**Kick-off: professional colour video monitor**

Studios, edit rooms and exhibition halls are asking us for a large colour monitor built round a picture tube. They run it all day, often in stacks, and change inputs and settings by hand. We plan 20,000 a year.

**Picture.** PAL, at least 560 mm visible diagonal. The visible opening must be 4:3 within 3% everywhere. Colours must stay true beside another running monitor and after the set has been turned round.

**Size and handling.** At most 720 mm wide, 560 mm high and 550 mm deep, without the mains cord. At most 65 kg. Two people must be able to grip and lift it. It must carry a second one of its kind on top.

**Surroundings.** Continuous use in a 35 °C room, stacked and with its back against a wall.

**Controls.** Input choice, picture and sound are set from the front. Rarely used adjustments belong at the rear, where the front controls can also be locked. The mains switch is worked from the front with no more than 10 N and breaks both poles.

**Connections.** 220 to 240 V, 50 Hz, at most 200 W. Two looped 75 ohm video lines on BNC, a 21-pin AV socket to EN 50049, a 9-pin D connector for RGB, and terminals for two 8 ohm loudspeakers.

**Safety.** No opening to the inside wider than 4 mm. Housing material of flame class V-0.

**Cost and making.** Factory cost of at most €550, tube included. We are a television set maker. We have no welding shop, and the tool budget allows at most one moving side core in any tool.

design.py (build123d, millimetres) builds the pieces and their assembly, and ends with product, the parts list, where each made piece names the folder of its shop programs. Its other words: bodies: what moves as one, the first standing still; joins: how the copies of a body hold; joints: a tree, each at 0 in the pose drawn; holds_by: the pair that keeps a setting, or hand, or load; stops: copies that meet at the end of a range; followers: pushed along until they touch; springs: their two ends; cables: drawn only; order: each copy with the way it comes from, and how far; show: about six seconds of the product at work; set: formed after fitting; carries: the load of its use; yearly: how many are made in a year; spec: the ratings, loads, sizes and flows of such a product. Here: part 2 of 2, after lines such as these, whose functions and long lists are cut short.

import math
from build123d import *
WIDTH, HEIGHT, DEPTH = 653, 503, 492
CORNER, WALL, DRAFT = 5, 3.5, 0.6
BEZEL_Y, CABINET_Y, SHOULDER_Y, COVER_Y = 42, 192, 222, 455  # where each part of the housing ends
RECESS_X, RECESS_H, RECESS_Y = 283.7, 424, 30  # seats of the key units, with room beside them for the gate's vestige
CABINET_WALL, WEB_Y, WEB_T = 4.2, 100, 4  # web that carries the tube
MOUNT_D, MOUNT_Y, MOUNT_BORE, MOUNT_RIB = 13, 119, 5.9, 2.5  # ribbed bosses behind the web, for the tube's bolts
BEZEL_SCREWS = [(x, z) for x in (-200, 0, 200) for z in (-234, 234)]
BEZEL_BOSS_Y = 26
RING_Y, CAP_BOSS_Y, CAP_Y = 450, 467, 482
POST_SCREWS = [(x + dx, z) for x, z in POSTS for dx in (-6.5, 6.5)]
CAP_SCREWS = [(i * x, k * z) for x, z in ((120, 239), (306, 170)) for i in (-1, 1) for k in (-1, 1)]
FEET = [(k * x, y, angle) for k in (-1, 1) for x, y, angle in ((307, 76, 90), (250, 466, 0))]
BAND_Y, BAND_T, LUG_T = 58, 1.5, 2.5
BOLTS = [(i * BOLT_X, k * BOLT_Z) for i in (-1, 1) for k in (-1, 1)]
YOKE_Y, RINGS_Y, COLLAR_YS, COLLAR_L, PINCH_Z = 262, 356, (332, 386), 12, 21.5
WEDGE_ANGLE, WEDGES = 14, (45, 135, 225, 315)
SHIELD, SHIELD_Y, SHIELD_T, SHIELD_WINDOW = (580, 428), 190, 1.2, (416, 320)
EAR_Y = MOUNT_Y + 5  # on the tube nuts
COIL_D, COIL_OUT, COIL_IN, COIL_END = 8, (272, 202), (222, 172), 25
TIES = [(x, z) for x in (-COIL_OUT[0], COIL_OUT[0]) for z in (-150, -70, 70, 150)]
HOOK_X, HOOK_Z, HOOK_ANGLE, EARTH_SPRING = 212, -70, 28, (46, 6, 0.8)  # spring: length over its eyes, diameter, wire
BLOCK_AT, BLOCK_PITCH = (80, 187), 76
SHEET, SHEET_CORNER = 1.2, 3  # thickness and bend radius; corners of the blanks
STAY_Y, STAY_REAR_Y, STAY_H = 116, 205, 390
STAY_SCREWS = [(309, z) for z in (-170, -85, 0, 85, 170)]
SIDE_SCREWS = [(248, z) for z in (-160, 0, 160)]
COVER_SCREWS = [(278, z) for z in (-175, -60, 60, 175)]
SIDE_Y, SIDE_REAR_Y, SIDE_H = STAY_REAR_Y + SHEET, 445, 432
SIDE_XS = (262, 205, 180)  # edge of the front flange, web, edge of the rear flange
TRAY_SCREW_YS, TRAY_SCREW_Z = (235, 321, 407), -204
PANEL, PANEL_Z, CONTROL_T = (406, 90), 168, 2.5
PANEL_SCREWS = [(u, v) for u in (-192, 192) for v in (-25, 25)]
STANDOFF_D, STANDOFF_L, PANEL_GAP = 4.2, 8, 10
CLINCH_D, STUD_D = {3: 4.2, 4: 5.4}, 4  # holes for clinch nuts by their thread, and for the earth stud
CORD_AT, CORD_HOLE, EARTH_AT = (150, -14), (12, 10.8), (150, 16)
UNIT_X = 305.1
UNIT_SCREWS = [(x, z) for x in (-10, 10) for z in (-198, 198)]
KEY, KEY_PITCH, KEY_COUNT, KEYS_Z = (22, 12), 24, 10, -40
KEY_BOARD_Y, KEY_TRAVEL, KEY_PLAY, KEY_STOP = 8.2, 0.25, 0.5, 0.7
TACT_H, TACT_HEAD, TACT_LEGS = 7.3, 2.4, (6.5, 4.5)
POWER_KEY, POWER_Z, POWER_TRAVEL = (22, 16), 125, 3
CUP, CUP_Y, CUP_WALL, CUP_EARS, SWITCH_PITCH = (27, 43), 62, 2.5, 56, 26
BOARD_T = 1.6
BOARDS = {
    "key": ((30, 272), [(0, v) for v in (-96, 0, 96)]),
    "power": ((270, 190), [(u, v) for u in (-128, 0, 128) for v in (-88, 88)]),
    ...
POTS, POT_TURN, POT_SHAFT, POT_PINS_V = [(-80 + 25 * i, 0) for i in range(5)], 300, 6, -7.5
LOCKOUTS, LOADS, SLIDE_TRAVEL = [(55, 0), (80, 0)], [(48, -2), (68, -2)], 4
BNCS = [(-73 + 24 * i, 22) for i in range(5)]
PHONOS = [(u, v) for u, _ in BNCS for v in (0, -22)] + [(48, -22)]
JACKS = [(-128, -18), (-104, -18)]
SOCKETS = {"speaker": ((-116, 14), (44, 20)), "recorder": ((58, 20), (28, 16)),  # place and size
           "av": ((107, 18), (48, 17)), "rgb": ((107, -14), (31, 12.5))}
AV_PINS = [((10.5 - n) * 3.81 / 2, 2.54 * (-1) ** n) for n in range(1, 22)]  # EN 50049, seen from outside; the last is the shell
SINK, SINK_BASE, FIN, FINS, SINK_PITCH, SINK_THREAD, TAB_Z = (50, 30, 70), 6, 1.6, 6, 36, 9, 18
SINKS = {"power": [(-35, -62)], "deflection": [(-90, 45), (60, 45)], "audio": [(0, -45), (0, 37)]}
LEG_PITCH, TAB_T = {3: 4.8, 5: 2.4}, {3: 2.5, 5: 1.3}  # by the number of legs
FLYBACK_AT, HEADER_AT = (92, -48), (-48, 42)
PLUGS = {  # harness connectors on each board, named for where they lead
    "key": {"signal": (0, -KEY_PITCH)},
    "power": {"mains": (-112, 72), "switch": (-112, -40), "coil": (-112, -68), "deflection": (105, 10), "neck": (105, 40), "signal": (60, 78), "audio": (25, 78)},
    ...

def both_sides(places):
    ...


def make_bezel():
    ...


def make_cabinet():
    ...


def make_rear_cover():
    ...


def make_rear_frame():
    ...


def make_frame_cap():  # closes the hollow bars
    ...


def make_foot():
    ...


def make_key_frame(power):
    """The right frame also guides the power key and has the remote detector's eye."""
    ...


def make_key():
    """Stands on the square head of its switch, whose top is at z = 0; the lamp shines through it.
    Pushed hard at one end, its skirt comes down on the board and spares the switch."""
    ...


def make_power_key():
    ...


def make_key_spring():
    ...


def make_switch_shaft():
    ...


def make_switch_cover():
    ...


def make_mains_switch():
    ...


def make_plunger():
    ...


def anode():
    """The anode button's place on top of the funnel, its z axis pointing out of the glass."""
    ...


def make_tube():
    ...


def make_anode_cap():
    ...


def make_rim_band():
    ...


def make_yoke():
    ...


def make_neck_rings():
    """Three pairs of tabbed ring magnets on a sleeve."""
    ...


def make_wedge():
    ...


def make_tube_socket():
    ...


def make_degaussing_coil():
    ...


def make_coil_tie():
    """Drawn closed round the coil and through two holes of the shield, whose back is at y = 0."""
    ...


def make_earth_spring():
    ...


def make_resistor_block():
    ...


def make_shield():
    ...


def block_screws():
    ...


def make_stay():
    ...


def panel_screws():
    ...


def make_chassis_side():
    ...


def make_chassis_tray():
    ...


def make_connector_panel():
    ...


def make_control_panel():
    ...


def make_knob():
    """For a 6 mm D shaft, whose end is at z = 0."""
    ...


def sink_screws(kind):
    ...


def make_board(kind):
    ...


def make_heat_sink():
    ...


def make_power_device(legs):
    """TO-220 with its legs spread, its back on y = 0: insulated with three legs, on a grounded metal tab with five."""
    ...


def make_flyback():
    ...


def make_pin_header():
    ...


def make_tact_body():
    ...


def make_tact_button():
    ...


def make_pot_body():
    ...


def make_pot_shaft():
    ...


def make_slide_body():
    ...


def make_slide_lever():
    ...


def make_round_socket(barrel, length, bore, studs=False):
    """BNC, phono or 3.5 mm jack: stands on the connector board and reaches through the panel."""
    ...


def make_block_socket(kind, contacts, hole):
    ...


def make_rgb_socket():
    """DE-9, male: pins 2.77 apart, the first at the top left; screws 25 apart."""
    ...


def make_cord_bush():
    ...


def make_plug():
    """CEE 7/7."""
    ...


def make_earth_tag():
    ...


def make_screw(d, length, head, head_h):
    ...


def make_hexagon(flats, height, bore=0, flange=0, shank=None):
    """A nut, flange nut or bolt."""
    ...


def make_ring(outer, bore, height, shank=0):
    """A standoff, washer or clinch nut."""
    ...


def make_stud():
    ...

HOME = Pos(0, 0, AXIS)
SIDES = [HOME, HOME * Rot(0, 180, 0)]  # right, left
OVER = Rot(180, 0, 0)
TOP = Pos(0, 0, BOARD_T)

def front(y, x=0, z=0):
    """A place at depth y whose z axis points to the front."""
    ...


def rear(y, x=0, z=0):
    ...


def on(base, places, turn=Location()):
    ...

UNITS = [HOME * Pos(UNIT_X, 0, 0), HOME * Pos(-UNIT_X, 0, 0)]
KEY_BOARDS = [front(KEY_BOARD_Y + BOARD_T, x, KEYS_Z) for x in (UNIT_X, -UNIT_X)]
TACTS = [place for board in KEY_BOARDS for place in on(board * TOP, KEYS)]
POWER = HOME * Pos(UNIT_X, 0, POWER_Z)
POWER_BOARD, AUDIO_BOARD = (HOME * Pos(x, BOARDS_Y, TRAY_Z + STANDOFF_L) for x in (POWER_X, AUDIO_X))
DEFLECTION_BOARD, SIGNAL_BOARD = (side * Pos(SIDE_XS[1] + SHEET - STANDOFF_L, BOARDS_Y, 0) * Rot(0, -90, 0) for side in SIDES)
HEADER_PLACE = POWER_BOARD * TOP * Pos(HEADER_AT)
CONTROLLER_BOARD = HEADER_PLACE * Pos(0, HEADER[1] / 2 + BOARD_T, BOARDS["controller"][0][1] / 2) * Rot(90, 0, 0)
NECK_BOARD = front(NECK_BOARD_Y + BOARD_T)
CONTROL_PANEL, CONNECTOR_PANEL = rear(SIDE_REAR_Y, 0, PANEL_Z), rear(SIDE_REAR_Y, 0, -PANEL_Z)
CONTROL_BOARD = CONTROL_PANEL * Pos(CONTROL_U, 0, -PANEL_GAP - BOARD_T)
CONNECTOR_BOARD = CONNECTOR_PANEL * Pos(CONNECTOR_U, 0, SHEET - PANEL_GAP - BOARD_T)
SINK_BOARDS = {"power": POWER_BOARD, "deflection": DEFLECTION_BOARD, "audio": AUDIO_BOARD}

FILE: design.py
SINK_PLACES = [place for kind, board in SINK_BOARDS.items() for place in on(board * TOP, SINKS[kind])]
POT_PLACES = on(CONTROL_BOARD * TOP, POTS)
SLIDE_PLACES = on(CONTROL_BOARD * TOP, LOCKOUTS) + on(CONNECTOR_BOARD * TOP, LOADS)

CHASSIS_BOARDS = [(POWER_BOARD, "power"), (AUDIO_BOARD, "audio"), (DEFLECTION_BOARD, "side"), (SIGNAL_BOARD, "side")]
BOARD_SEATS = [place for board, kind in CHASSIS_BOARDS for place in on(board, BOARDS[kind][1])]
DEVICE_LEGS = [3, 3, 5, 5, 5]  # on each sink
HOOKS = [HOME * Pos(k * (HOOK_X - 3.6), SHIELD_Y - SHIELD_T / 2, HOOK_Z) * Rot(0, 0, 90 + k * (90 - HOOK_ANGLE)) for k in (1, -1)]
EARTH = CONNECTOR_PANEL * Pos(EARTH_AT) * OVER
PLUG = Pos(255, 350, 19.25) * Rot(-90, 0, 0)

if __name__ == "__main__":
    tap3x8, tap3x12 = make_screw(3, 8, 5.7, 2.5), make_screw(3, 12, 5.7, 2.5)
    tap4x12, tap4x16 = make_screw(4, 12, 7.6, 3.3), make_screw(4, 16, 7.6, 3.3)
    m3x6, m3x8, m3x12 = (make_screw(3, length, 5.6, 2.4) for length in (6, 8, 12))
    m4x6, m4x8 = make_screw(4, 6, 8, 3.1), make_screw(4, 8, 8, 3.1)
    clinch3, clinch4 = make_ring(6.3, 3, 1.5, CLINCH_D[3]), make_ring(7.9, 4, 2, CLINCH_D[4])
    bolt, flange_nut = make_hexagon(8, 3.5, shank=(2.5, 35)), make_hexagon(8, 5, 5, 11.8)
    foot, stay, side, coil, tie = make_foot(), make_stay(), make_chassis_side(), make_degaussing_coil(), make_coil_tie()
    wedge, key, knob, sink, earth_spring = make_wedge(), make_key(), make_knob(), make_heat_sink(), make_earth_spring()
    tact, button, pot, pot_shaft, pot_nut = make_tact_body(), make_tact_button(), make_pot_body(), make_pot_shaft(), make_hexagon(10, 2, 7)
    slide, lever, transistor, amplifier = make_slide_body(), make_slide_lever(), make_power_device(3), make_power_device(5)
    bnc, phono, jack = make_round_socket(9.6, 13, 8.2, True), make_round_socket(8.3, 9, 3.2), make_round_socket(6, 2, 3.5)
    standoff, long_standoff = make_ring(STANDOFF_D, 3, STANDOFF_L), make_ring(STANDOFF_D, 3, PANEL_GAP)
    sockets = CONNECTOR_BOARD * TOP
    assembly = Compound(children=[
        HOME * make_cabinet(),  # Cabinet-1
        HOME * make_bezel(),  # Bezel-1
        HOME * make_rear_cover(),  # Rear cover-1
        HOME * make_rear_frame(),  # Rear frame-1
        HOME * make_frame_cap(),  # Frame cap-1
        *[Pos(x, y) * Rot(0, 0, angle) * foot for x, y, angle in FEET],  # Foot
        *[rear(BEZEL_BOSS_Y + 3, x, z) * tap4x16 for x, z in BEZEL_SCREWS],  # Bezel screw
        *[rear(SIDE_Y + 3, x, z) * m4x8 for x, z in both_sides(COVER_SCREWS)],  # Cover screw
        *[front(SHOULDER_Y - WALL, x, z) * tap4x16 for x, z in POST_SCREWS],  # Frame screw
        *[rear(CAP_BOSS_Y + 2.5, x, z) * tap3x12 for x, z in CAP_SCREWS],  # Cap screw
        UNITS[0] * make_key_frame(True),  # Right key frame-1
        UNITS[1] * make_key_frame(False),  # Left key frame-1
        KEY_BOARDS[0] * make_board("key"),  # Right key board-1
        KEY_BOARDS[1] * make_board("key"),  # Left key board-1
        *[place * tact for place in TACTS],  # Key switch
        *[place * button for place in TACTS],  # Key switch button
        *[place * Pos(0, 0, TACT_H) * key for place in TACTS],  # Key
        *[place * tap3x8 for board in KEY_BOARDS for place in on(board, BOARDS["key"][1], OVER)],  # Key board screw
        *[rear(RECESS_Y + WALL, k * UNIT_X + x, z) * tap3x12 for k in (1, -1) for x, z in UNIT_SCREWS],  # Key frame screw
        POWER * make_power_key(),  # Power key-1
        rear(1, UNIT_X, POWER_Z) * make_key_spring(),  # Key spring-1
        POWER * make_switch_shaft(),  # Switch shaft-1
        POWER * make_switch_cover(),  # Switch cover-1
        POWER * make_mains_switch(),  # Mains switch-1
        POWER * make_plunger(),  # Mains switch plunger-1
        *[front(CUP_Y, UNIT_X, POWER_Z + k * SWITCH_PITCH / 2) * m3x6 for k in (-1, 1)],  # Switch screw
        *[front(WEB_Y - CUP_WALL, UNIT_X, POWER_Z + k * CUP_EARS / 2) * tap3x12 for k in (-1, 1)],  # Switch cover screw
        HOME * make_tube(),
        HOME * make_rim_band(),  # Rim band-1
        *[front(WEB_Y - LUG_T, x, z) * bolt for x, z in BOLTS],  # Tube bolt
        *[rear(MOUNT_Y, x, z) * flange_nut for x, z in BOLTS],  # Tube nut
        HOME * make_shield(),  # Shield-1
        *[rear(EAR_Y + SHIELD_T, x, z) * flange_nut for x, z in BOLTS],  # Shield nut
        *[place * coil for place in SIDES],  # Degaussing coil
        *[HOME * Pos(x, SHIELD_Y, z) * tie for x, z in TIES],  # Coil tie
        rear(SHIELD_Y, *BLOCK_AT) * make_resistor_block(),  # Resistor block-1
        *[rear(SHIELD_Y + 3, x, z) * m3x8 for x, z in block_screws()],  # Block screw
        *[front(SHIELD_Y - SHIELD_T, x, z) * clinch3 for x, z in block_screws()],  # Block nut
        *[place * earth_spring for place in HOOKS],  # Earth spring
        HOME * make_yoke(),  # Yoke-1
        HOME * make_neck_rings(),  # Neck magnets-1
        *[HOME * Pos(5, y + COLLAR_L / 2, PINCH_Z) * Rot(0, 90, 0) * m3x12 for y in COLLAR_YS],  # Pinch screw
        HOME * anode() * make_anode_cap(),  # Anode cap-1
        *[HOME * Rot(0, angle, 0) * wedge for angle in WEDGES],  # Wedge
        NECK_BOARD * make_board("neck"),  # Neck board-1
        NECK_BOARD * TOP * make_tube_socket(),  # Tube socket-1
        *[place * stay for place in SIDES],  # Stay
        *[rear(STAY_Y + SHEET, x, z) * tap4x12 for x, z in both_sides(STAY_SCREWS)],  # Stay screw
        *[front(STAY_REAR_Y, x, z) * clinch4 for x, z in both_sides(SIDE_SCREWS + COVER_SCREWS)],  # Stay nut
        *[place * side for place in SIDES],  # Chassis side
        *[rear(SIDE_Y + SHEET, x, z) * m4x6 for x, z in both_sides(SIDE_SCREWS)],  # Chassis screw
        *[front(SIDE_REAR_Y - SHEET, x, z) * clinch4 for x, z in both_sides(panel_screws())],  # Panel nut
        HOME * make_chassis_tray(),  # Chassis tray-1
        *[HOME * Pos(k * (SIDE_XS[1] + SHEET), y, TRAY_SCREW_Z) * Rot(0, 90 * k, 0) * m4x6 for k in (1, -1) for y in TRAY_SCREW_YS],  # Tray screw
        *[HOME * Pos(k * (SIDE_XS[1] - SHEET), y, TRAY_SCREW_Z) * Rot(0, -90 * k, 0) * clinch4 for k in (1, -1) for y in TRAY_SCREW_YS],  # Tray nut
        *[place * Pos(0, 0, -STANDOFF_L) * standoff for place in BOARD_SEATS],  # Standoff
        *[place * TOP * m3x6 for place in BOARD_SEATS],  # Board screw
        POWER_BOARD * make_board("power"),  # Power board-1
        CONTROLLER_BOARD * make_board("controller"),  # Controller board-1
        HEADER_PLACE * make_pin_header(),  # Pin header-1
        AUDIO_BOARD * make_board("audio"),  # Audio board-1
        DEFLECTION_BOARD * make_board("deflection"),  # Deflection board-1
        SIGNAL_BOARD * make_board("signal"),  # Signal board-1
        POWER_BOARD * TOP * Pos(FLYBACK_AT) * make_flyback(),  # Flyback transformer-1
        *[place * sink for place in SINK_PLACES],  # Heat sink
        *[place * transistor for place in SINK_PLACES[:2]],  # Power transistor
        *[place * amplifier for place in SINK_PLACES[2:]],  # Power amplifier
        *[place * Pos(0, -TAB_T[legs], TAB_Z) * Rot(90, 0, 0) * m3x8 for place, legs in zip(SINK_PLACES, DEVICE_LEGS)],  # Tab screw
        *[place * m3x8 for kind, board in SINK_BOARDS.items() for place in on(board, sink_screws(kind), OVER)],  # Sink screw
        CONTROL_PANEL * make_control_panel(),  # Control panel-1
        CONTROL_BOARD * make_board("control"),  # Control board-1
        *[place * tap3x8 for place in on(CONTROL_BOARD, BOARDS["control"][1], OVER)],  # Control board screw
        *[place * pot for place in POT_PLACES],  # Potentiometer
        *[place * pot_shaft for place in POT_PLACES],  # Potentiometer shaft
        *[place * Pos(0, 0, PANEL_GAP + CONTROL_T) * pot_nut for place in POT_PLACES],  # Potentiometer nut
        *[place * Pos(0, 0, PANEL_GAP + 15) * knob for place in POT_PLACES],  # Knob
        *[place * slide for place in SLIDE_PLACES],  # Slide switch
        *[place * lever for place in SLIDE_PLACES],  # Slide switch lever
        CONNECTOR_PANEL * make_connector_panel(),  # Connector panel-1
        CONNECTOR_BOARD * make_board("connector"),  # Connector board-1
        *[place * long_standoff for place in on(sockets, BOARDS["connector"][1])],  # Panel standoff
        *[place * m3x6 for place in on(CONNECTOR_BOARD, BOARDS["connector"][1], OVER)],  # Connector board screw
        *[place * bnc for place in on(sockets, BNCS)],  # BNC socket
        *[place * phono for place in on(sockets, PHONOS)],  # Phono socket
        *[place * jack for place in on(sockets, JACKS)],  # Remote jack
        sockets * Pos(SOCKETS["speaker"][0]) * make_block_socket("speaker", GridLocations(10, 0, 4, 1), (3, 3)),  # Speaker terminal-1
        sockets * Pos(SOCKETS["recorder"][0]) * make_block_socket("recorder", GridLocations(5.5, 7, 4, 2), (1, 3)),  # Recorder socket-1
        sockets * Pos(SOCKETS["av"][0]) * make_block_socket("av", AV_PINS[:-1], (1, 2.5)),  # AV socket-1
        sockets * Pos(SOCKETS["rgb"][0]) * make_rgb_socket(),  # RGB socket-1
        *[place * m4x8 for place in on(CONTROL_PANEL * Pos(0, 0, CONTROL_T), PANEL_SCREWS)],  # Control panel screw
        *[place * m4x6 for place in on(CONNECTOR_PANEL * Pos(0, 0, SHEET), PANEL_SCREWS)],  # Connector panel screw
        CONNECTOR_PANEL * Pos(*CORD_AT, SHEET) * make_cord_bush(),  # Cord bush-1
        EARTH * Pos(0, 0, -SHEET) * make_stud(),  # Earth stud-1
        EARTH * Rot(0, 0, -90) * make_earth_tag(),  # Earth tag-1
        EARTH * Pos(0, 0, 0.8) * make_ring(9, 4.3, 0.8),  # Earth washer-1
        EARTH * Pos(0, 0, 1.6) * make_hexagon(7, 4.6, 4, 10),  # Earth nut-1
        PLUG * make_plug(),  # Mains plug-1
    ])

# ---------------------------------------------------------------- product

def copies(name, count, first=1):
    return [f"{name}-{i}" for i in range(first, first + count)]


def made(name, material, finish, folder=None):
    return {name: {"folder": folder or name.lower().replace(" ", "_"), "material": material, "finish": finish}}


def bought(what, material, finish, **grams):
    return {name.replace("_", " "): {"bought": what, "material": material, "finish": finish, "grams": g} for name, g in grams.items()}


def put(names, way, travel=40):
    return {"put": names if isinstance(names, list) else [names], "from": list(way), "travel": travel}


def group(name, *steps):
    return {"group": name, "steps": list(steps)}


def start(*names):
    return {"put": list(names)}


def point(place, *at):
    return list((place * Pos(at or (0, 0, 0))).position)


def way(place, *along):
    return [round(b - a, 6) for a, b in zip(point(place), point(place, *along))]


DARK, BLACK, STEEL = "#3a3b3e plastic", "black plastic", "galvanised steel DX51D"
FRONT, REAR, ABOVE, BELOW, RIGHT, LEFT = (0, -1, 0), (0, 1, 0), (0, 0, 1), (0, 0, -1), (1, 0, 0), (-1, 0, 0)
SCREWS = {"TAPPING 3x8": ["Key board screw", "Control board screw"],
          "TAPPING 3x12": ["Cap screw", "Key frame screw", "Switch cover screw"],
          "TAPPING 4x12": ["Stay screw"], "TAPPING 4x16": ["Bezel screw", "Frame screw"],
          "ISO7045 M3x6": ["Switch screw", "Board screw", "Connector board screw"],
          "ISO7045 M3x8": ["Block screw", "Tab screw", "Sink screw"], "ISO7045 M3x12": ["Pinch screw"],
          "ISO7045 M4x6": ["Chassis screw", "Tray screw", "Connector panel screw"], "ISO7045 M4x8": ["Cover screw", "Control panel screw"],
          "ISO4017 M5x35": ["Tube bolt"], "STUD M4x10": ["Earth stud"], "ISO7089 M4": ["Earth washer"],
          "CLINCH M3": ["Block nut"], "CLINCH M4": ["Stay nut", "Panel nut", "Tray nut"],
          "STANDOFF M3x8": ["Standoff"], "STANDOFF M3x10": ["Panel standoff"]}
pieces = {name: {"bought": size} for size, names in SCREWS.items() for name in names}
for name in ("Cabinet", "Bezel", "Rear cover", "Rear frame", "Frame cap", "Right key frame", "Left key frame", "Power key", "Control panel"):
    pieces |= made(name, "ABS V0", DARK)
for name in ("Shield", "Stay", "Chassis side", "Chassis tray", "Connector panel"):
    pieces |= made(name, STEEL, "zinc steel")
for name in ("Right key", "Left key", "Power", "Controller", "Audio", "Deflection", "Signal", "Neck", "Control", "Connector"):
    pieces |= made(name + " board", "FR4", "green plastic")
for entry in (
    made("Key", "PC", "#2c2d30 plastic"),  # smoke-tinted and translucent
    made("Knob", "ABS", BLACK), made("Switch shaft", "ABS V0", BLACK), made("Switch cover", "ABS V0", BLACK),
    made("Key spring", "stainless steel 304", "stainless steel"), made("Heat sink", "aluminium 6063-T6", "aluminium"),
    made("Foot", "rubber EPDM", "black rubber"), made("Wedge", "silicone", "grey rubber"),
    bought("colour picture tube 68 cm, 114 degrees, with rim band", "glass", "#8b9194 paint", Picture_tube=35000),
    bought("colour picture tube 68 cm, 114 degrees, with rim band", "steel", "zinc steel", Rim_band=1200),
    bought("deflection yoke for a 30 mm neck, line coils 1.2 mH, field coils 8 ohm", "copper", "copper", Yoke=1300),
    bought("purity and convergence ring magnets for a 30 mm neck", "pa6", BLACK, Neck_magnets=60),
    bought("anode cap 30 kV with spring clip", "silicone", "red rubber", Anode_cap=12),
    bought("picture tube socket with spark gaps", "pbt", "white plastic", Tube_socket=20),
    bought("degaussing coil 8 ohm, taped and insulated for 230 V", "copper", BLACK, Degaussing_coil=330),
    bought("nylon cable tie, a band 2.5 wide", "pa66", "white plastic", Coil_tie=0.3),
    bought("tension spring 0.8 x 6 with two eyes, 34 long when free, 13 N as fitted", "steel", "zinc steel", Earth_spring=1.8),
    bought("high-voltage resistor block 30 kV", "epoxy", BLACK, Resistor_block=90),
    bought("flyback transformer 140 V to 27 kV, with heater winding, focus and screen controls", "epoxy", BLACK, Flyback_transformer=480),
    bought("right-angle pin header, 5 poles, 3.96 pitch", "pa66", "white plastic", Pin_header=1.5),
    bought("power transistor TO-220F, insulated: STF15N80K5 as chopper, BU1508AX as line output", "epoxy", BLACK, Power_transistor=2),
    bought("power amplifier TDA2050, TO-220-5", "epoxy", BLACK, Power_amplifier=2),
    bought("latching mains push switch, two-pole, 250 V 5 A, 3 mm travel, with return spring and tapped steel bracket", "pa66", BLACK, Mains_switch=14, Mains_switch_plunger=0.4),
    bought("tactile switch with square head, 6 x 6 x 7.3, four legs, 1.6 N", "pa6", BLACK, Key_switch=0.25, Key_switch_button=0.05),
    bought("upright 9 mm board potentiometer 10k, M7 bush, 6 mm D shaft, 300 degrees", "zinc steel", "zinc steel", Potentiometer=3.4, Potentiometer_shaft=1.1, Potentiometer_nut=0.7),
    bought("slide switch SPDT, 12.7 x 6.9, 4 mm travel, lever 7", "steel", "zinc steel", Slide_switch=1.5),
    bought("slide switch SPDT, 12.7 x 6.9, 4 mm travel, lever 7", "pom", BLACK, Slide_switch_lever=0.3),
    bought("BNC socket 75 ohm, upright, for boards", "brass", "nickel", BNC_socket=9),
    bought("phono socket 8.3 mm, upright, for boards", "brass", "nickel", Phono_socket=4),
    bought("jack socket 3.5 mm, upright, for boards", "pa6", BLACK, Remote_jack=1.5),
    bought("speaker spring terminal, 4 poles", "pa6", BLACK, Speaker_terminal=14),
    bought("8-pin recorder socket", "pa6", BLACK, Recorder_socket=8),
    bought("21-pin AV socket EN 50049", "pa6", BLACK, AV_socket=12),
    bought("D-sub connector DE-9, male, upright", "steel", "nickel", RGB_socket=8),
    bought("snap-in cord grip for a 12 x 10.8 hole and a 6.8 cord", "pa6", BLACK, Cord_bush=1.4),
    bought("crimp ring terminal M4, 0.5-1.5 mm2", "copper", "tin", Earth_tag=0.7),
    bought("moulded mains plug with earth, 10 A, on a 2 m three-core cord", "pvc", BLACK, Mains_plug=170),
    bought("M4 flange nut, serrated", "steel", "zinc steel", Earth_nut=1.4),
    bought("serrated flange nut M5, class 8, zinc plated, DIN 6923", "steel", "zinc steel", Tube_nut=2.1, Shield_nut=2.1),
):
    pieces |= entry
for name, male, d, pitch, ends in (
    ("Tube nut", False, 5, 0.8, [((0, 0, 0), (0, 0, 5))]), ("Shield nut", False, 5, 0.8, [((0, 0, 0), (0, 0, 5))]),
    ("Earth nut", False, 4, 0.7, [((0, 0, 0), (0, 0, 4.6))]),
    ("Potentiometer", True, 7, 0.75, [((0, 0, PANEL_GAP), (0, 0, PANEL_GAP + 5))]), ("Potentiometer nut", False, 7, 0.75, [((0, 0, 0), (0, 0, 2))]),
    *[(name, False, 3, 0.5, [[(x, y + COLLAR_L / 2, PINCH_Z) for x in (-1, -5)]]) for name, y in zip(("Yoke", "Neck magnets"), COLLAR_YS)],
    ("Mains switch", False, 3, 0.5, [[(0, CUP_Y + CUP_WALL + dy, k * SWITCH_PITCH / 2) for dy in (0, 2)] for k in (-1, 1)]),
):
    pieces[name]["threads"] = [{"male": male, "d": d, "pitch": pitch, "from": a, "to": b} for a, b in ends]

KEY_NUMBERS, KNOB_NUMBERS, SLIDE_NUMBERS = (range(1, len(places) + 1) for places in (TACTS, POT_PLACES, SLIDE_PLACES))
DEVICES = copies("Power transistor", 2) + copies("Power amplifier", 3)
SINK_CARRIERS = [kind.title() + " board-1" for kind in SINKS for _ in SINKS[kind]]
SOCKET_COPIES = [*copies("BNC socket", len(BNCS)), *copies("Phono socket", len(PHONOS)), *copies("Remote jack", len(JACKS)),
                 "Speaker terminal-1", "Recorder socket-1", "AV socket-1", "RGB socket-1"]
CLINCHED = {"Chassis tray-1": copies("Standoff", 10) + copies("Tray nut", 6), "Shield-1": copies("Block nut", 2),
            **{f"Chassis side-{n}": copies("Standoff", 6, 5 + 6 * n) + copies("Panel nut", 4, 4 * n - 3) for n in (1, 2)},
            **{f"Stay-{n}": copies("Stay nut", 7, 7 * n - 6) for n in (1, 2)},
            "Connector panel-1": copies("Panel standoff", 6) + ["Earth stud-1"]}


def key_unit(n, side):
    numbers = KEY_NUMBERS[n * KEY_COUNT:(n + 1) * KEY_COUNT]
    power = [put("Power key-1", REAR)] if side == "Right" else []
    return [group(f"{side} keys", start(f"{side} key board-1"),
                  *[put([f"Key switch-{i}", f"Key switch button-{i}"], FRONT) for i in numbers],
                  put([f"Key-{i}" for i in numbers], FRONT)),
            group(f"{side} unit", start(f"{side} key frame-1"), put(f"@{side} keys", REAR), put(copies("Key board screw", 3, 3 * n + 1), REAR),
                  *power, *[put("Key spring-1", REAR) for _ in power])]


def cooled_board(kind, *more):
    """The power devices go on their sinks, and the sinks on the board."""
    board, name = SINK_BOARDS[kind], f"{kind.title()} board-1"
    numbers = [i for i, carrier in enumerate(SINK_CARRIERS, 1) if carrier == name]
    sinks = [group(f"sink {i}", start(f"Heat sink-{i}"), put(DEVICES[i - 1], way(board, 0, -1, 0)), put(f"Tab screw-{i}", way(board, 0, -1, 0))) for i in numbers]
    return [*sinks, group(kind, start(name), *[put(f"@sink {i}", way(board, 0, 0, 1)) for i in numbers],
                          put(copies("Sink screw", 2 * len(numbers), 2 * numbers[0] - 1), way(board, 0, 0, -1)), *more)]


order = [
    *key_unit(0, "Right"), *key_unit(1, "Left"),
    group("bezel", start("Bezel-1"), put("@Right unit", FRONT), put("@Left unit", FRONT), put(copies("Key frame screw", 8), REAR)),
    group("switch", start("Switch cover-1"), put(["Mains switch-1", "Mains switch plunger-1"], REAR, 60),
          put(copies("Switch screw", 2), FRONT), put("Switch shaft-1", FRONT)),
    group("shield", start("Shield-1"), put(copies("Block nut", 2), FRONT), put(copies("Degaussing coil", 2), FRONT, 100),
          {"put": copies("Coil tie", len(TIES)), "in_place": "tied"}, {"put": copies("Earth spring", 2), "in_place": "threaded"},
          put("Resistor block-1", REAR), put(copies("Block screw", 2), REAR)),
    group("neck board", start("Neck board-1"), put("Tube socket-1", FRONT)),
    group("controller", start("Controller board-1"), put("Pin header-1", FRONT)),
    *cooled_board("power", put("Flyback transformer-1", ABOVE), put("@controller", ABOVE)), *cooled_board("deflection"), *cooled_board("audio"),
    group("tray", start("Chassis tray-1"), put(copies("Tray nut", 3), LEFT), put(copies("Tray nut", 3, 4), RIGHT), put(copies("Standoff", 10), BELOW),
          put("@power", ABOVE), put("@audio", ABOVE), put(copies("Board screw", 10), ABOVE)),
    *[group(f"side {n}", start(f"Chassis side-{n}"), put(copies("Panel nut", 4, 4 * n - 3), FRONT), put(copies("Standoff", 6, 5 + 6 * n), out),
            put(board, inward, 60), put(copies("Board screw", 6, 5 + 6 * n), inward))
      for n, board, out, inward in ((1, "@deflection", RIGHT, LEFT), (2, "Signal board-1", LEFT, RIGHT))],
    *[group(f"stay {n}", start(f"Stay-{n}"), put(CLINCHED[f"Stay-{n}"], FRONT)) for n in (1, 2)],
    group("chassis", start("@tray"), put("@side 1", RIGHT, 80), put("@side 2", LEFT, 80), put(copies("Tray screw", 3), RIGHT), put(copies("Tray screw", 3, 4), LEFT)),
    group("controls", start("Control board-1"), *[put([f"Potentiometer-{i}", f"Potentiometer shaft-{i}"], REAR) for i in KNOB_NUMBERS],
          *[put([f"Slide switch-{i}", f"Slide switch lever-{i}"], REAR) for i in SLIDE_NUMBERS[:2]],
          put("Control panel-1", REAR), put(copies("Control board screw", 6), FRONT), put(copies("Potentiometer nut", 5), REAR), put(copies("Knob", 5), REAR)),
    group("sockets", start("Connector board-1"), put(SOCKET_COPIES, REAR), *[put([f"Slide switch-{i}", f"Slide switch lever-{i}"], REAR) for i in SLIDE_NUMBERS[2:]]),
    group("connectors", start("Connector panel-1"), put(CLINCHED["Connector panel-1"], REAR), put("@sockets", FRONT), put(copies("Connector board screw", 6), FRONT),
          put("Cord bush-1", REAR), put("Earth tag-1", FRONT), put("Earth washer-1", FRONT), put("Earth nut-1", FRONT)),
    group("back", start("Rear cover-1"), put("Rear frame-1", REAR, 280), put(copies("Frame screw", 8), FRONT),
          put("Frame cap-1", REAR), put(copies("Cap screw", 8), REAR), put(copies("Foot", 4)[1::2], BELOW)),
    start("Cabinet-1"), put(copies("Foot", 4)[::2], BELOW),
    put("@switch", FRONT, 80), put(copies("Switch cover screw", 2), FRONT, 80),
    put(["Picture tube-1", "Rim band-1"], FRONT, 420), put(copies("Tube bolt", 4), FRONT, 90), put(copies("Tube nut", 4), REAR, 100),
    put("@shield", REAR, 340), put(copies("Shield nut", 4), REAR, 100),
    put("@bezel", FRONT, 60), put(copies("Bezel screw", 6), REAR, 180),
    put("Yoke-1", REAR, 190), put("Neck magnets-1", REAR, 90), put(copies("Pinch screw", 2), RIGHT, 20), put("Anode cap-1", way(anode(), 0, 0, 1), 15),
    *[put(f"Wedge-{i}", way(Rot(0, angle, 0), 0.8, -0.6, 0), 15) for i, angle in enumerate(WEDGES, 1)],
    put("@stay 1", REAR, 100), put("@stay 2", REAR, 100), put(copies("Stay screw", 10), REAR, 100),
    put("@chassis", REAR, 250), put(copies("Chassis screw", 6), REAR), put("@neck board", REAR),
    put("@controls", REAR), put("@connectors", REAR), put(copies("Control panel screw", 4) + copies("Connector panel screw", 4), REAR),
    put("@back", REAR, 300), put(copies("Cover screw", 8), REAR),
    put("Mains plug-1", ABOVE),  # it comes moulded on the cord that the bush grips
]


def socket(board, kind, leads_to, back=False):
    """A harness connector's top, and a point clear of the parts round it."""
    return [point(board, *PLUGS[kind][leads_to], -h if back else BOARD_T + h) for h in (7, 20 if back else 32)]


def via(*places):
    return [point(HOME, *place) for place in places]


def cable(d, colour, begin, between=(), end=()):
    points = [*begin, *between, *end[::-1]]
    ways = [(Vector(points[min(i + 1, len(points) - 1)]) - Vector(points[max(i - 1, 0)])).normalized() for i in range(len(points))]
    return {"d": d, "finish": colour + " rubber", "through": [["set", at, list(along)] for at, along in zip(points, ways)]}


def from_keys(k):
    """Back through bezel and web, up behind the web, and in over the top of the stay."""
    z = KEYS_Z - KEY_PITCH
    return via(*[(k * x, y, z) for x, y, z in ((UNIT_X, 60, z), (UNIT_X, 100, z), (313, 110, z + 10), (317, 110, 0), (317, 110, 185),
                                               (310, 125, 206), (303, 185, 206), (280, 198, 204), (185, 198, 170), (165, 225, 165))])


CORD_END = [point(CONNECTOR_PANEL, *CORD_AT, z) for z in (-12, -20)]
BLOCK = rear(SHIELD_Y, *BLOCK_AT)
BRAID = [(145, 212, -84), (110, 218, -104), (50, 220, -116)]
cables = [
    cable(6.8, "black", [point(PLUG, 0, 0, 62), point(PLUG, 0, -6, 78)], via((240, 468, -205), (180, 474, -212), (-110, 476, -208)),
          [point(CONNECTOR_PANEL, *CORD_AT, z) for z in (-12, 7, 26)]),
    *[cable(2.4, colour, CORD_END, via((-110 + dx, 408, -165)), [[x + dx, y, z] for x, y, z in socket(POWER_BOARD, "power", "mains")])
      for colour, dx in (("brown", -4), ("blue", 4))],
    cable(2.4, "green", CORD_END, via((-156, 385, -165), (-165, 375, -110), (-160, 405, -105), (-166, 425, -165)),  # the longest core, so it parts last
          [point(EARTH, 0, dv, z) for dv, z in ((15, 3), (19, 10))]),
    cable(5, "white", socket(POWER_BOARD, "power", "switch"),
          via((-40, 235, -160), (150, 222, -175), (185, 198, -188), (280, 198, -204), (303, 178, -206), (303, 130, -214), (299, 110, -195), (299, 110, -160),
              (299, 110, 0), (299, 110, 90), (299, 110, 100), (300, 108, 109), (301, 103, 116)),
          [point(POWER, -3, 95, -4)]),
    cable(4, "black", socket(POWER_BOARD, "power", "coil"), via((-72, 207, -151), (-72, 195, -150), (-72, 186, -157)), via((-72, 184, -168))),
    cable(4, "black", via((-247, 185, -COIL_END), (-247, 185, COIL_END))),
    cable(5, "red", [point(POWER_BOARD * TOP * Pos(FLYBACK_AT), 8, 0, z) for z in (84, 110)], via((140, 262, 60)), [point(BLOCK, -20, 0, z) for z in (24, 45)]),
    cable(5, "red", [point(BLOCK, 20, 0, z) for z in (24, 40)], end=[point(HOME * anode(), 0, 0, z) for z in (9, 25)]),
    cable(4, "white", [point(POWER_BOARD * TOP * Pos(FLYBACK_AT), 0, 24, z) for z in (63, 85)], via((90, 390, -50)),  # focus
          [point(NECK_BOARD * TOP, u, 0, 9) for u in (17, 35)]),
    # The sprung braid lies on the funnel's coating and earths it through the shield to the neck board; eyelets and tags are left out
    cable(2, "grey", [point(HOOKS[0], EARTH_SPRING[0] - 4, 0, 0)], via(*BRAID, *[(-x, y, z) for x, y, z in BRAID[::-1]]), [point(HOOKS[1], EARTH_SPRING[0] - 4, 0, 0)]),
    cable(2.4, "black", [point(BLOCK, BLOCK_PITCH / 2, 0, z) for z in (5.4, 20)], via((70, 300, 130)), socket(NECK_BOARD, "neck", "earth")),
    cable(6, "grey", socket(DEFLECTION_BOARD, "deflection", "yoke"), end=via((62, 290, 0), (90, 300, 0))),
    cable(5, "grey", socket(POWER_BOARD, "power", "deflection"), end=socket(DEFLECTION_BOARD, "deflection", "power")),
    cable(5, "grey", socket(POWER_BOARD, "power", "neck"), via((60, 400, -110)), socket(NECK_BOARD, "neck", "power")),
    cable(4, "grey", socket(POWER_BOARD, "power", "signal"), via((0, 360, -135), (-130, 280, -135)), socket(SIGNAL_BOARD, "signal", "power")),
    cable(4, "grey", socket(POWER_BOARD, "power", "audio"), via((-30, 385, -145)), socket(AUDIO_BOARD, "audio", "power")),
    cable(4, "grey", socket(AUDIO_BOARD, "audio", "speakers"), via((-100, 400, -125), (90, 400, -140)), socket(CONNECTOR_BOARD, "connector", "speakers", True)),
    cable(5, "grey", socket(SIGNAL_BOARD, "signal", "audio")[:1], via((-180, 301, -140), (-176, 298, -118), (-148, 255, -118)), socket(AUDIO_BOARD, "audio", "signal")),
    cable(7, "grey", socket(SIGNAL_BOARD, "signal", "connector"), end=socket(CONNECTOR_BOARD, "connector", "signal", True)),
    cable(4, "grey", socket(SIGNAL_BOARD, "signal", "neck"), end=socket(NECK_BOARD, "neck", "signal")),
    cable(5, "grey", socket(SIGNAL_BOARD, "signal", "control"), end=socket(CONTROL_BOARD, "control", "signal", True)),
    cable(5, "grey", socket(SIGNAL_BOARD, "signal", "deflection"), end=socket(DEFLECTION_BOARD, "deflection", "signal")),
    cable(4, "grey", socket(KEY_BOARDS[0], "key", "signal", True), from_keys(1) + via((0, 262, 150)), socket(SIGNAL_BOARD, "signal", "right")),
    cable(4, "grey", socket(KEY_BOARDS[1], "key", "signal", True), from_keys(-1), socket(SIGNAL_BOARD, "signal", "left")),
]

product = {
    "name": "Colour video monitor, 27 inch",
    "yearly": 20000,
    "pieces": pieces,
    "bodies": {"set": ["Cabinet-1"], "power key": ["Power key-1"], "plunger": ["Mains switch plunger-1", "Switch shaft-1"],
               **{f"key {i}": [f"Key-{i}", f"Key switch button-{i}"] for i in KEY_NUMBERS},
               **{f"knob {i}": [f"Knob-{i}", f"Potentiometer shaft-{i}"] for i in KNOB_NUMBERS},
               **{f"slide {i}": [f"Slide switch lever-{i}"] for i in SLIDE_NUMBERS}},
    "joins": [
        ["Switch shaft-1", "Mains switch plunger-1", "press"],
        ["Tube socket-1", "Picture tube-1", "press"],  # its spring contacts grip the tube's pins
        ["Anode cap-1", "Picture tube-1", "press"],  # its two-pronged clip hooks under the rim of the anode button
        ["Tube socket-1", "Neck board-1", "solder"], ["Flyback transformer-1", "Power board-1", "solder"], ["Cord bush-1", "Connector panel-1", "snap"],
        ["Pin header-1", "Power board-1", "solder"], ["Pin header-1", "Controller board-1", "solder"],
        ["Yoke-1", "Picture tube-1", "clamp"], ["Neck magnets-1", "Picture tube-1", "clamp"],
        *[[wedge, "Picture tube-1", "glue"] for wedge in copies("Wedge", 4)],  # with silicone adhesive
        *[[spring, "Shield-1", "linked"] for spring in copies("Earth spring", 2)],
        *[[f"Foot-{i}", "Cabinet-1" if y < CABINET_Y else "Rear frame-1", "glue"] for i, (_, y, _) in enumerate(FEET, 1)],
        *[[f"Coil tie-{i}", other, "tie"] for i, (_, z) in enumerate(TIES, 1) for other in ("Shield-1", f"Degaussing coil-{1 + (z < 0)}")],
        *[[f"Key-{i}", f"Key switch button-{i}", "press"] for i in KEY_NUMBERS],
        *[[f"Key switch-{i}", "Right key board-1" if i <= KEY_COUNT else "Left key board-1", "solder"] for i in KEY_NUMBERS],
        *[[f"Knob-{i}", f"Potentiometer shaft-{i}", "press"] for i in KNOB_NUMBERS],
        *[[name, "Control board-1", "solder"] for name in copies("Potentiometer", 5) + copies("Slide switch", 2)],
        *[[name, "Connector board-1", "solder"] for name in SOCKET_COPIES + copies("Slide switch", 2, 3)],
        *[[device, board, "solder"] for device, board in zip(DEVICES, SINK_CARRIERS)],
        *[[name, sheet, "press"] for sheet, names in CLINCHED.items() for name in names],  # the sheet flows into their knurl and groove
    ],
    "joints": [
        {"name": "power", "type": "slide", "on": "set", "moves": "power key", "at": point(POWER), "axis": REAR, "range": [0, POWER_TRAVEL]},
        # The plunger latches part of the way in on every other push; the cam is inside the bought switch
        {"name": "plunger", "type": "slide", "on": "set", "moves": "plunger", "at": point(POWER, 0, CUP_Y, 0), "axis": REAR, "range": [0, POWER_TRAVEL]},
        *[{"name": f"key {i}", "type": "slide", "on": "set", "moves": f"key {i}", "at": point(place), "axis": REAR, "range": [0, KEY_TRAVEL]}
          for i, place in enumerate(TACTS, 1)],
        *[{"name": f"knob {i}", "type": "hinge", "on": "set", "moves": f"knob {i}", "at": point(place), "axis": FRONT, "range": [-POT_TURN / 2, POT_TURN / 2],
           "holds_by": [f"Potentiometer shaft-{i}", f"Potentiometer-{i}"]} for i, place in enumerate(POT_PLACES, 1)],
        *[{"name": f"slide {i}", "type": "slide", "on": "set", "moves": f"slide {i}", "at": point(place), "axis": ABOVE, "range": [0, SLIDE_TRAVEL],
           "holds_by": [f"Slide switch lever-{i}", f"Slide switch-{i}"]} for i, place in enumerate(SLIDE_PLACES, 1)],
    ],
    "stops": [{"joint": "power", "at": 0, "between": ["Power key-1", "Right key frame-1"]}],
    "followers": [{"joint": "plunger", "between": ["Switch shaft-1", "Power key-1"], "toward": -1}],
    "springs": [{"copy": "Key spring-1", "from": ["power key", point(POWER, 0, 1, 0)], "to": ["set", point(POWER, 0, RECESS_Y, 0)]}],
    "cables": cables,
    "order": order,
    "show": [{"move": {"power": POWER_TRAVEL}, "seconds": 0.6}, {"move": {"power": 0}, "seconds": 0.4}, {"light": True, "seconds": 1},
             {"move": {"key 9": KEY_TRAVEL}, "seconds": 0.4}, {"move": {"key 9": 0}, "seconds": 0.4},
             {"move": {"knob 3": 120, "slide 1": SLIDE_TRAVEL}, "seconds": 1.5}, {"move": {"knob 3": -60, "knob 1": 90}, "seconds": 1.5}],
    "carries": [{"on": ["Cabinet-1", "Rear frame-1"], "newtons": 560}],  # a second monitor
    "spec": {"size": [WIDTH, DEPTH, 508], "grams": 52000, "volts": 230, "watts": 175, "hot": {"Flyback transformer-1": 75},
             "work": [{"drive": "power", "by": "finger", "out": "plunger", "travel": POWER_TRAVEL, "newtons": 5}]},
}
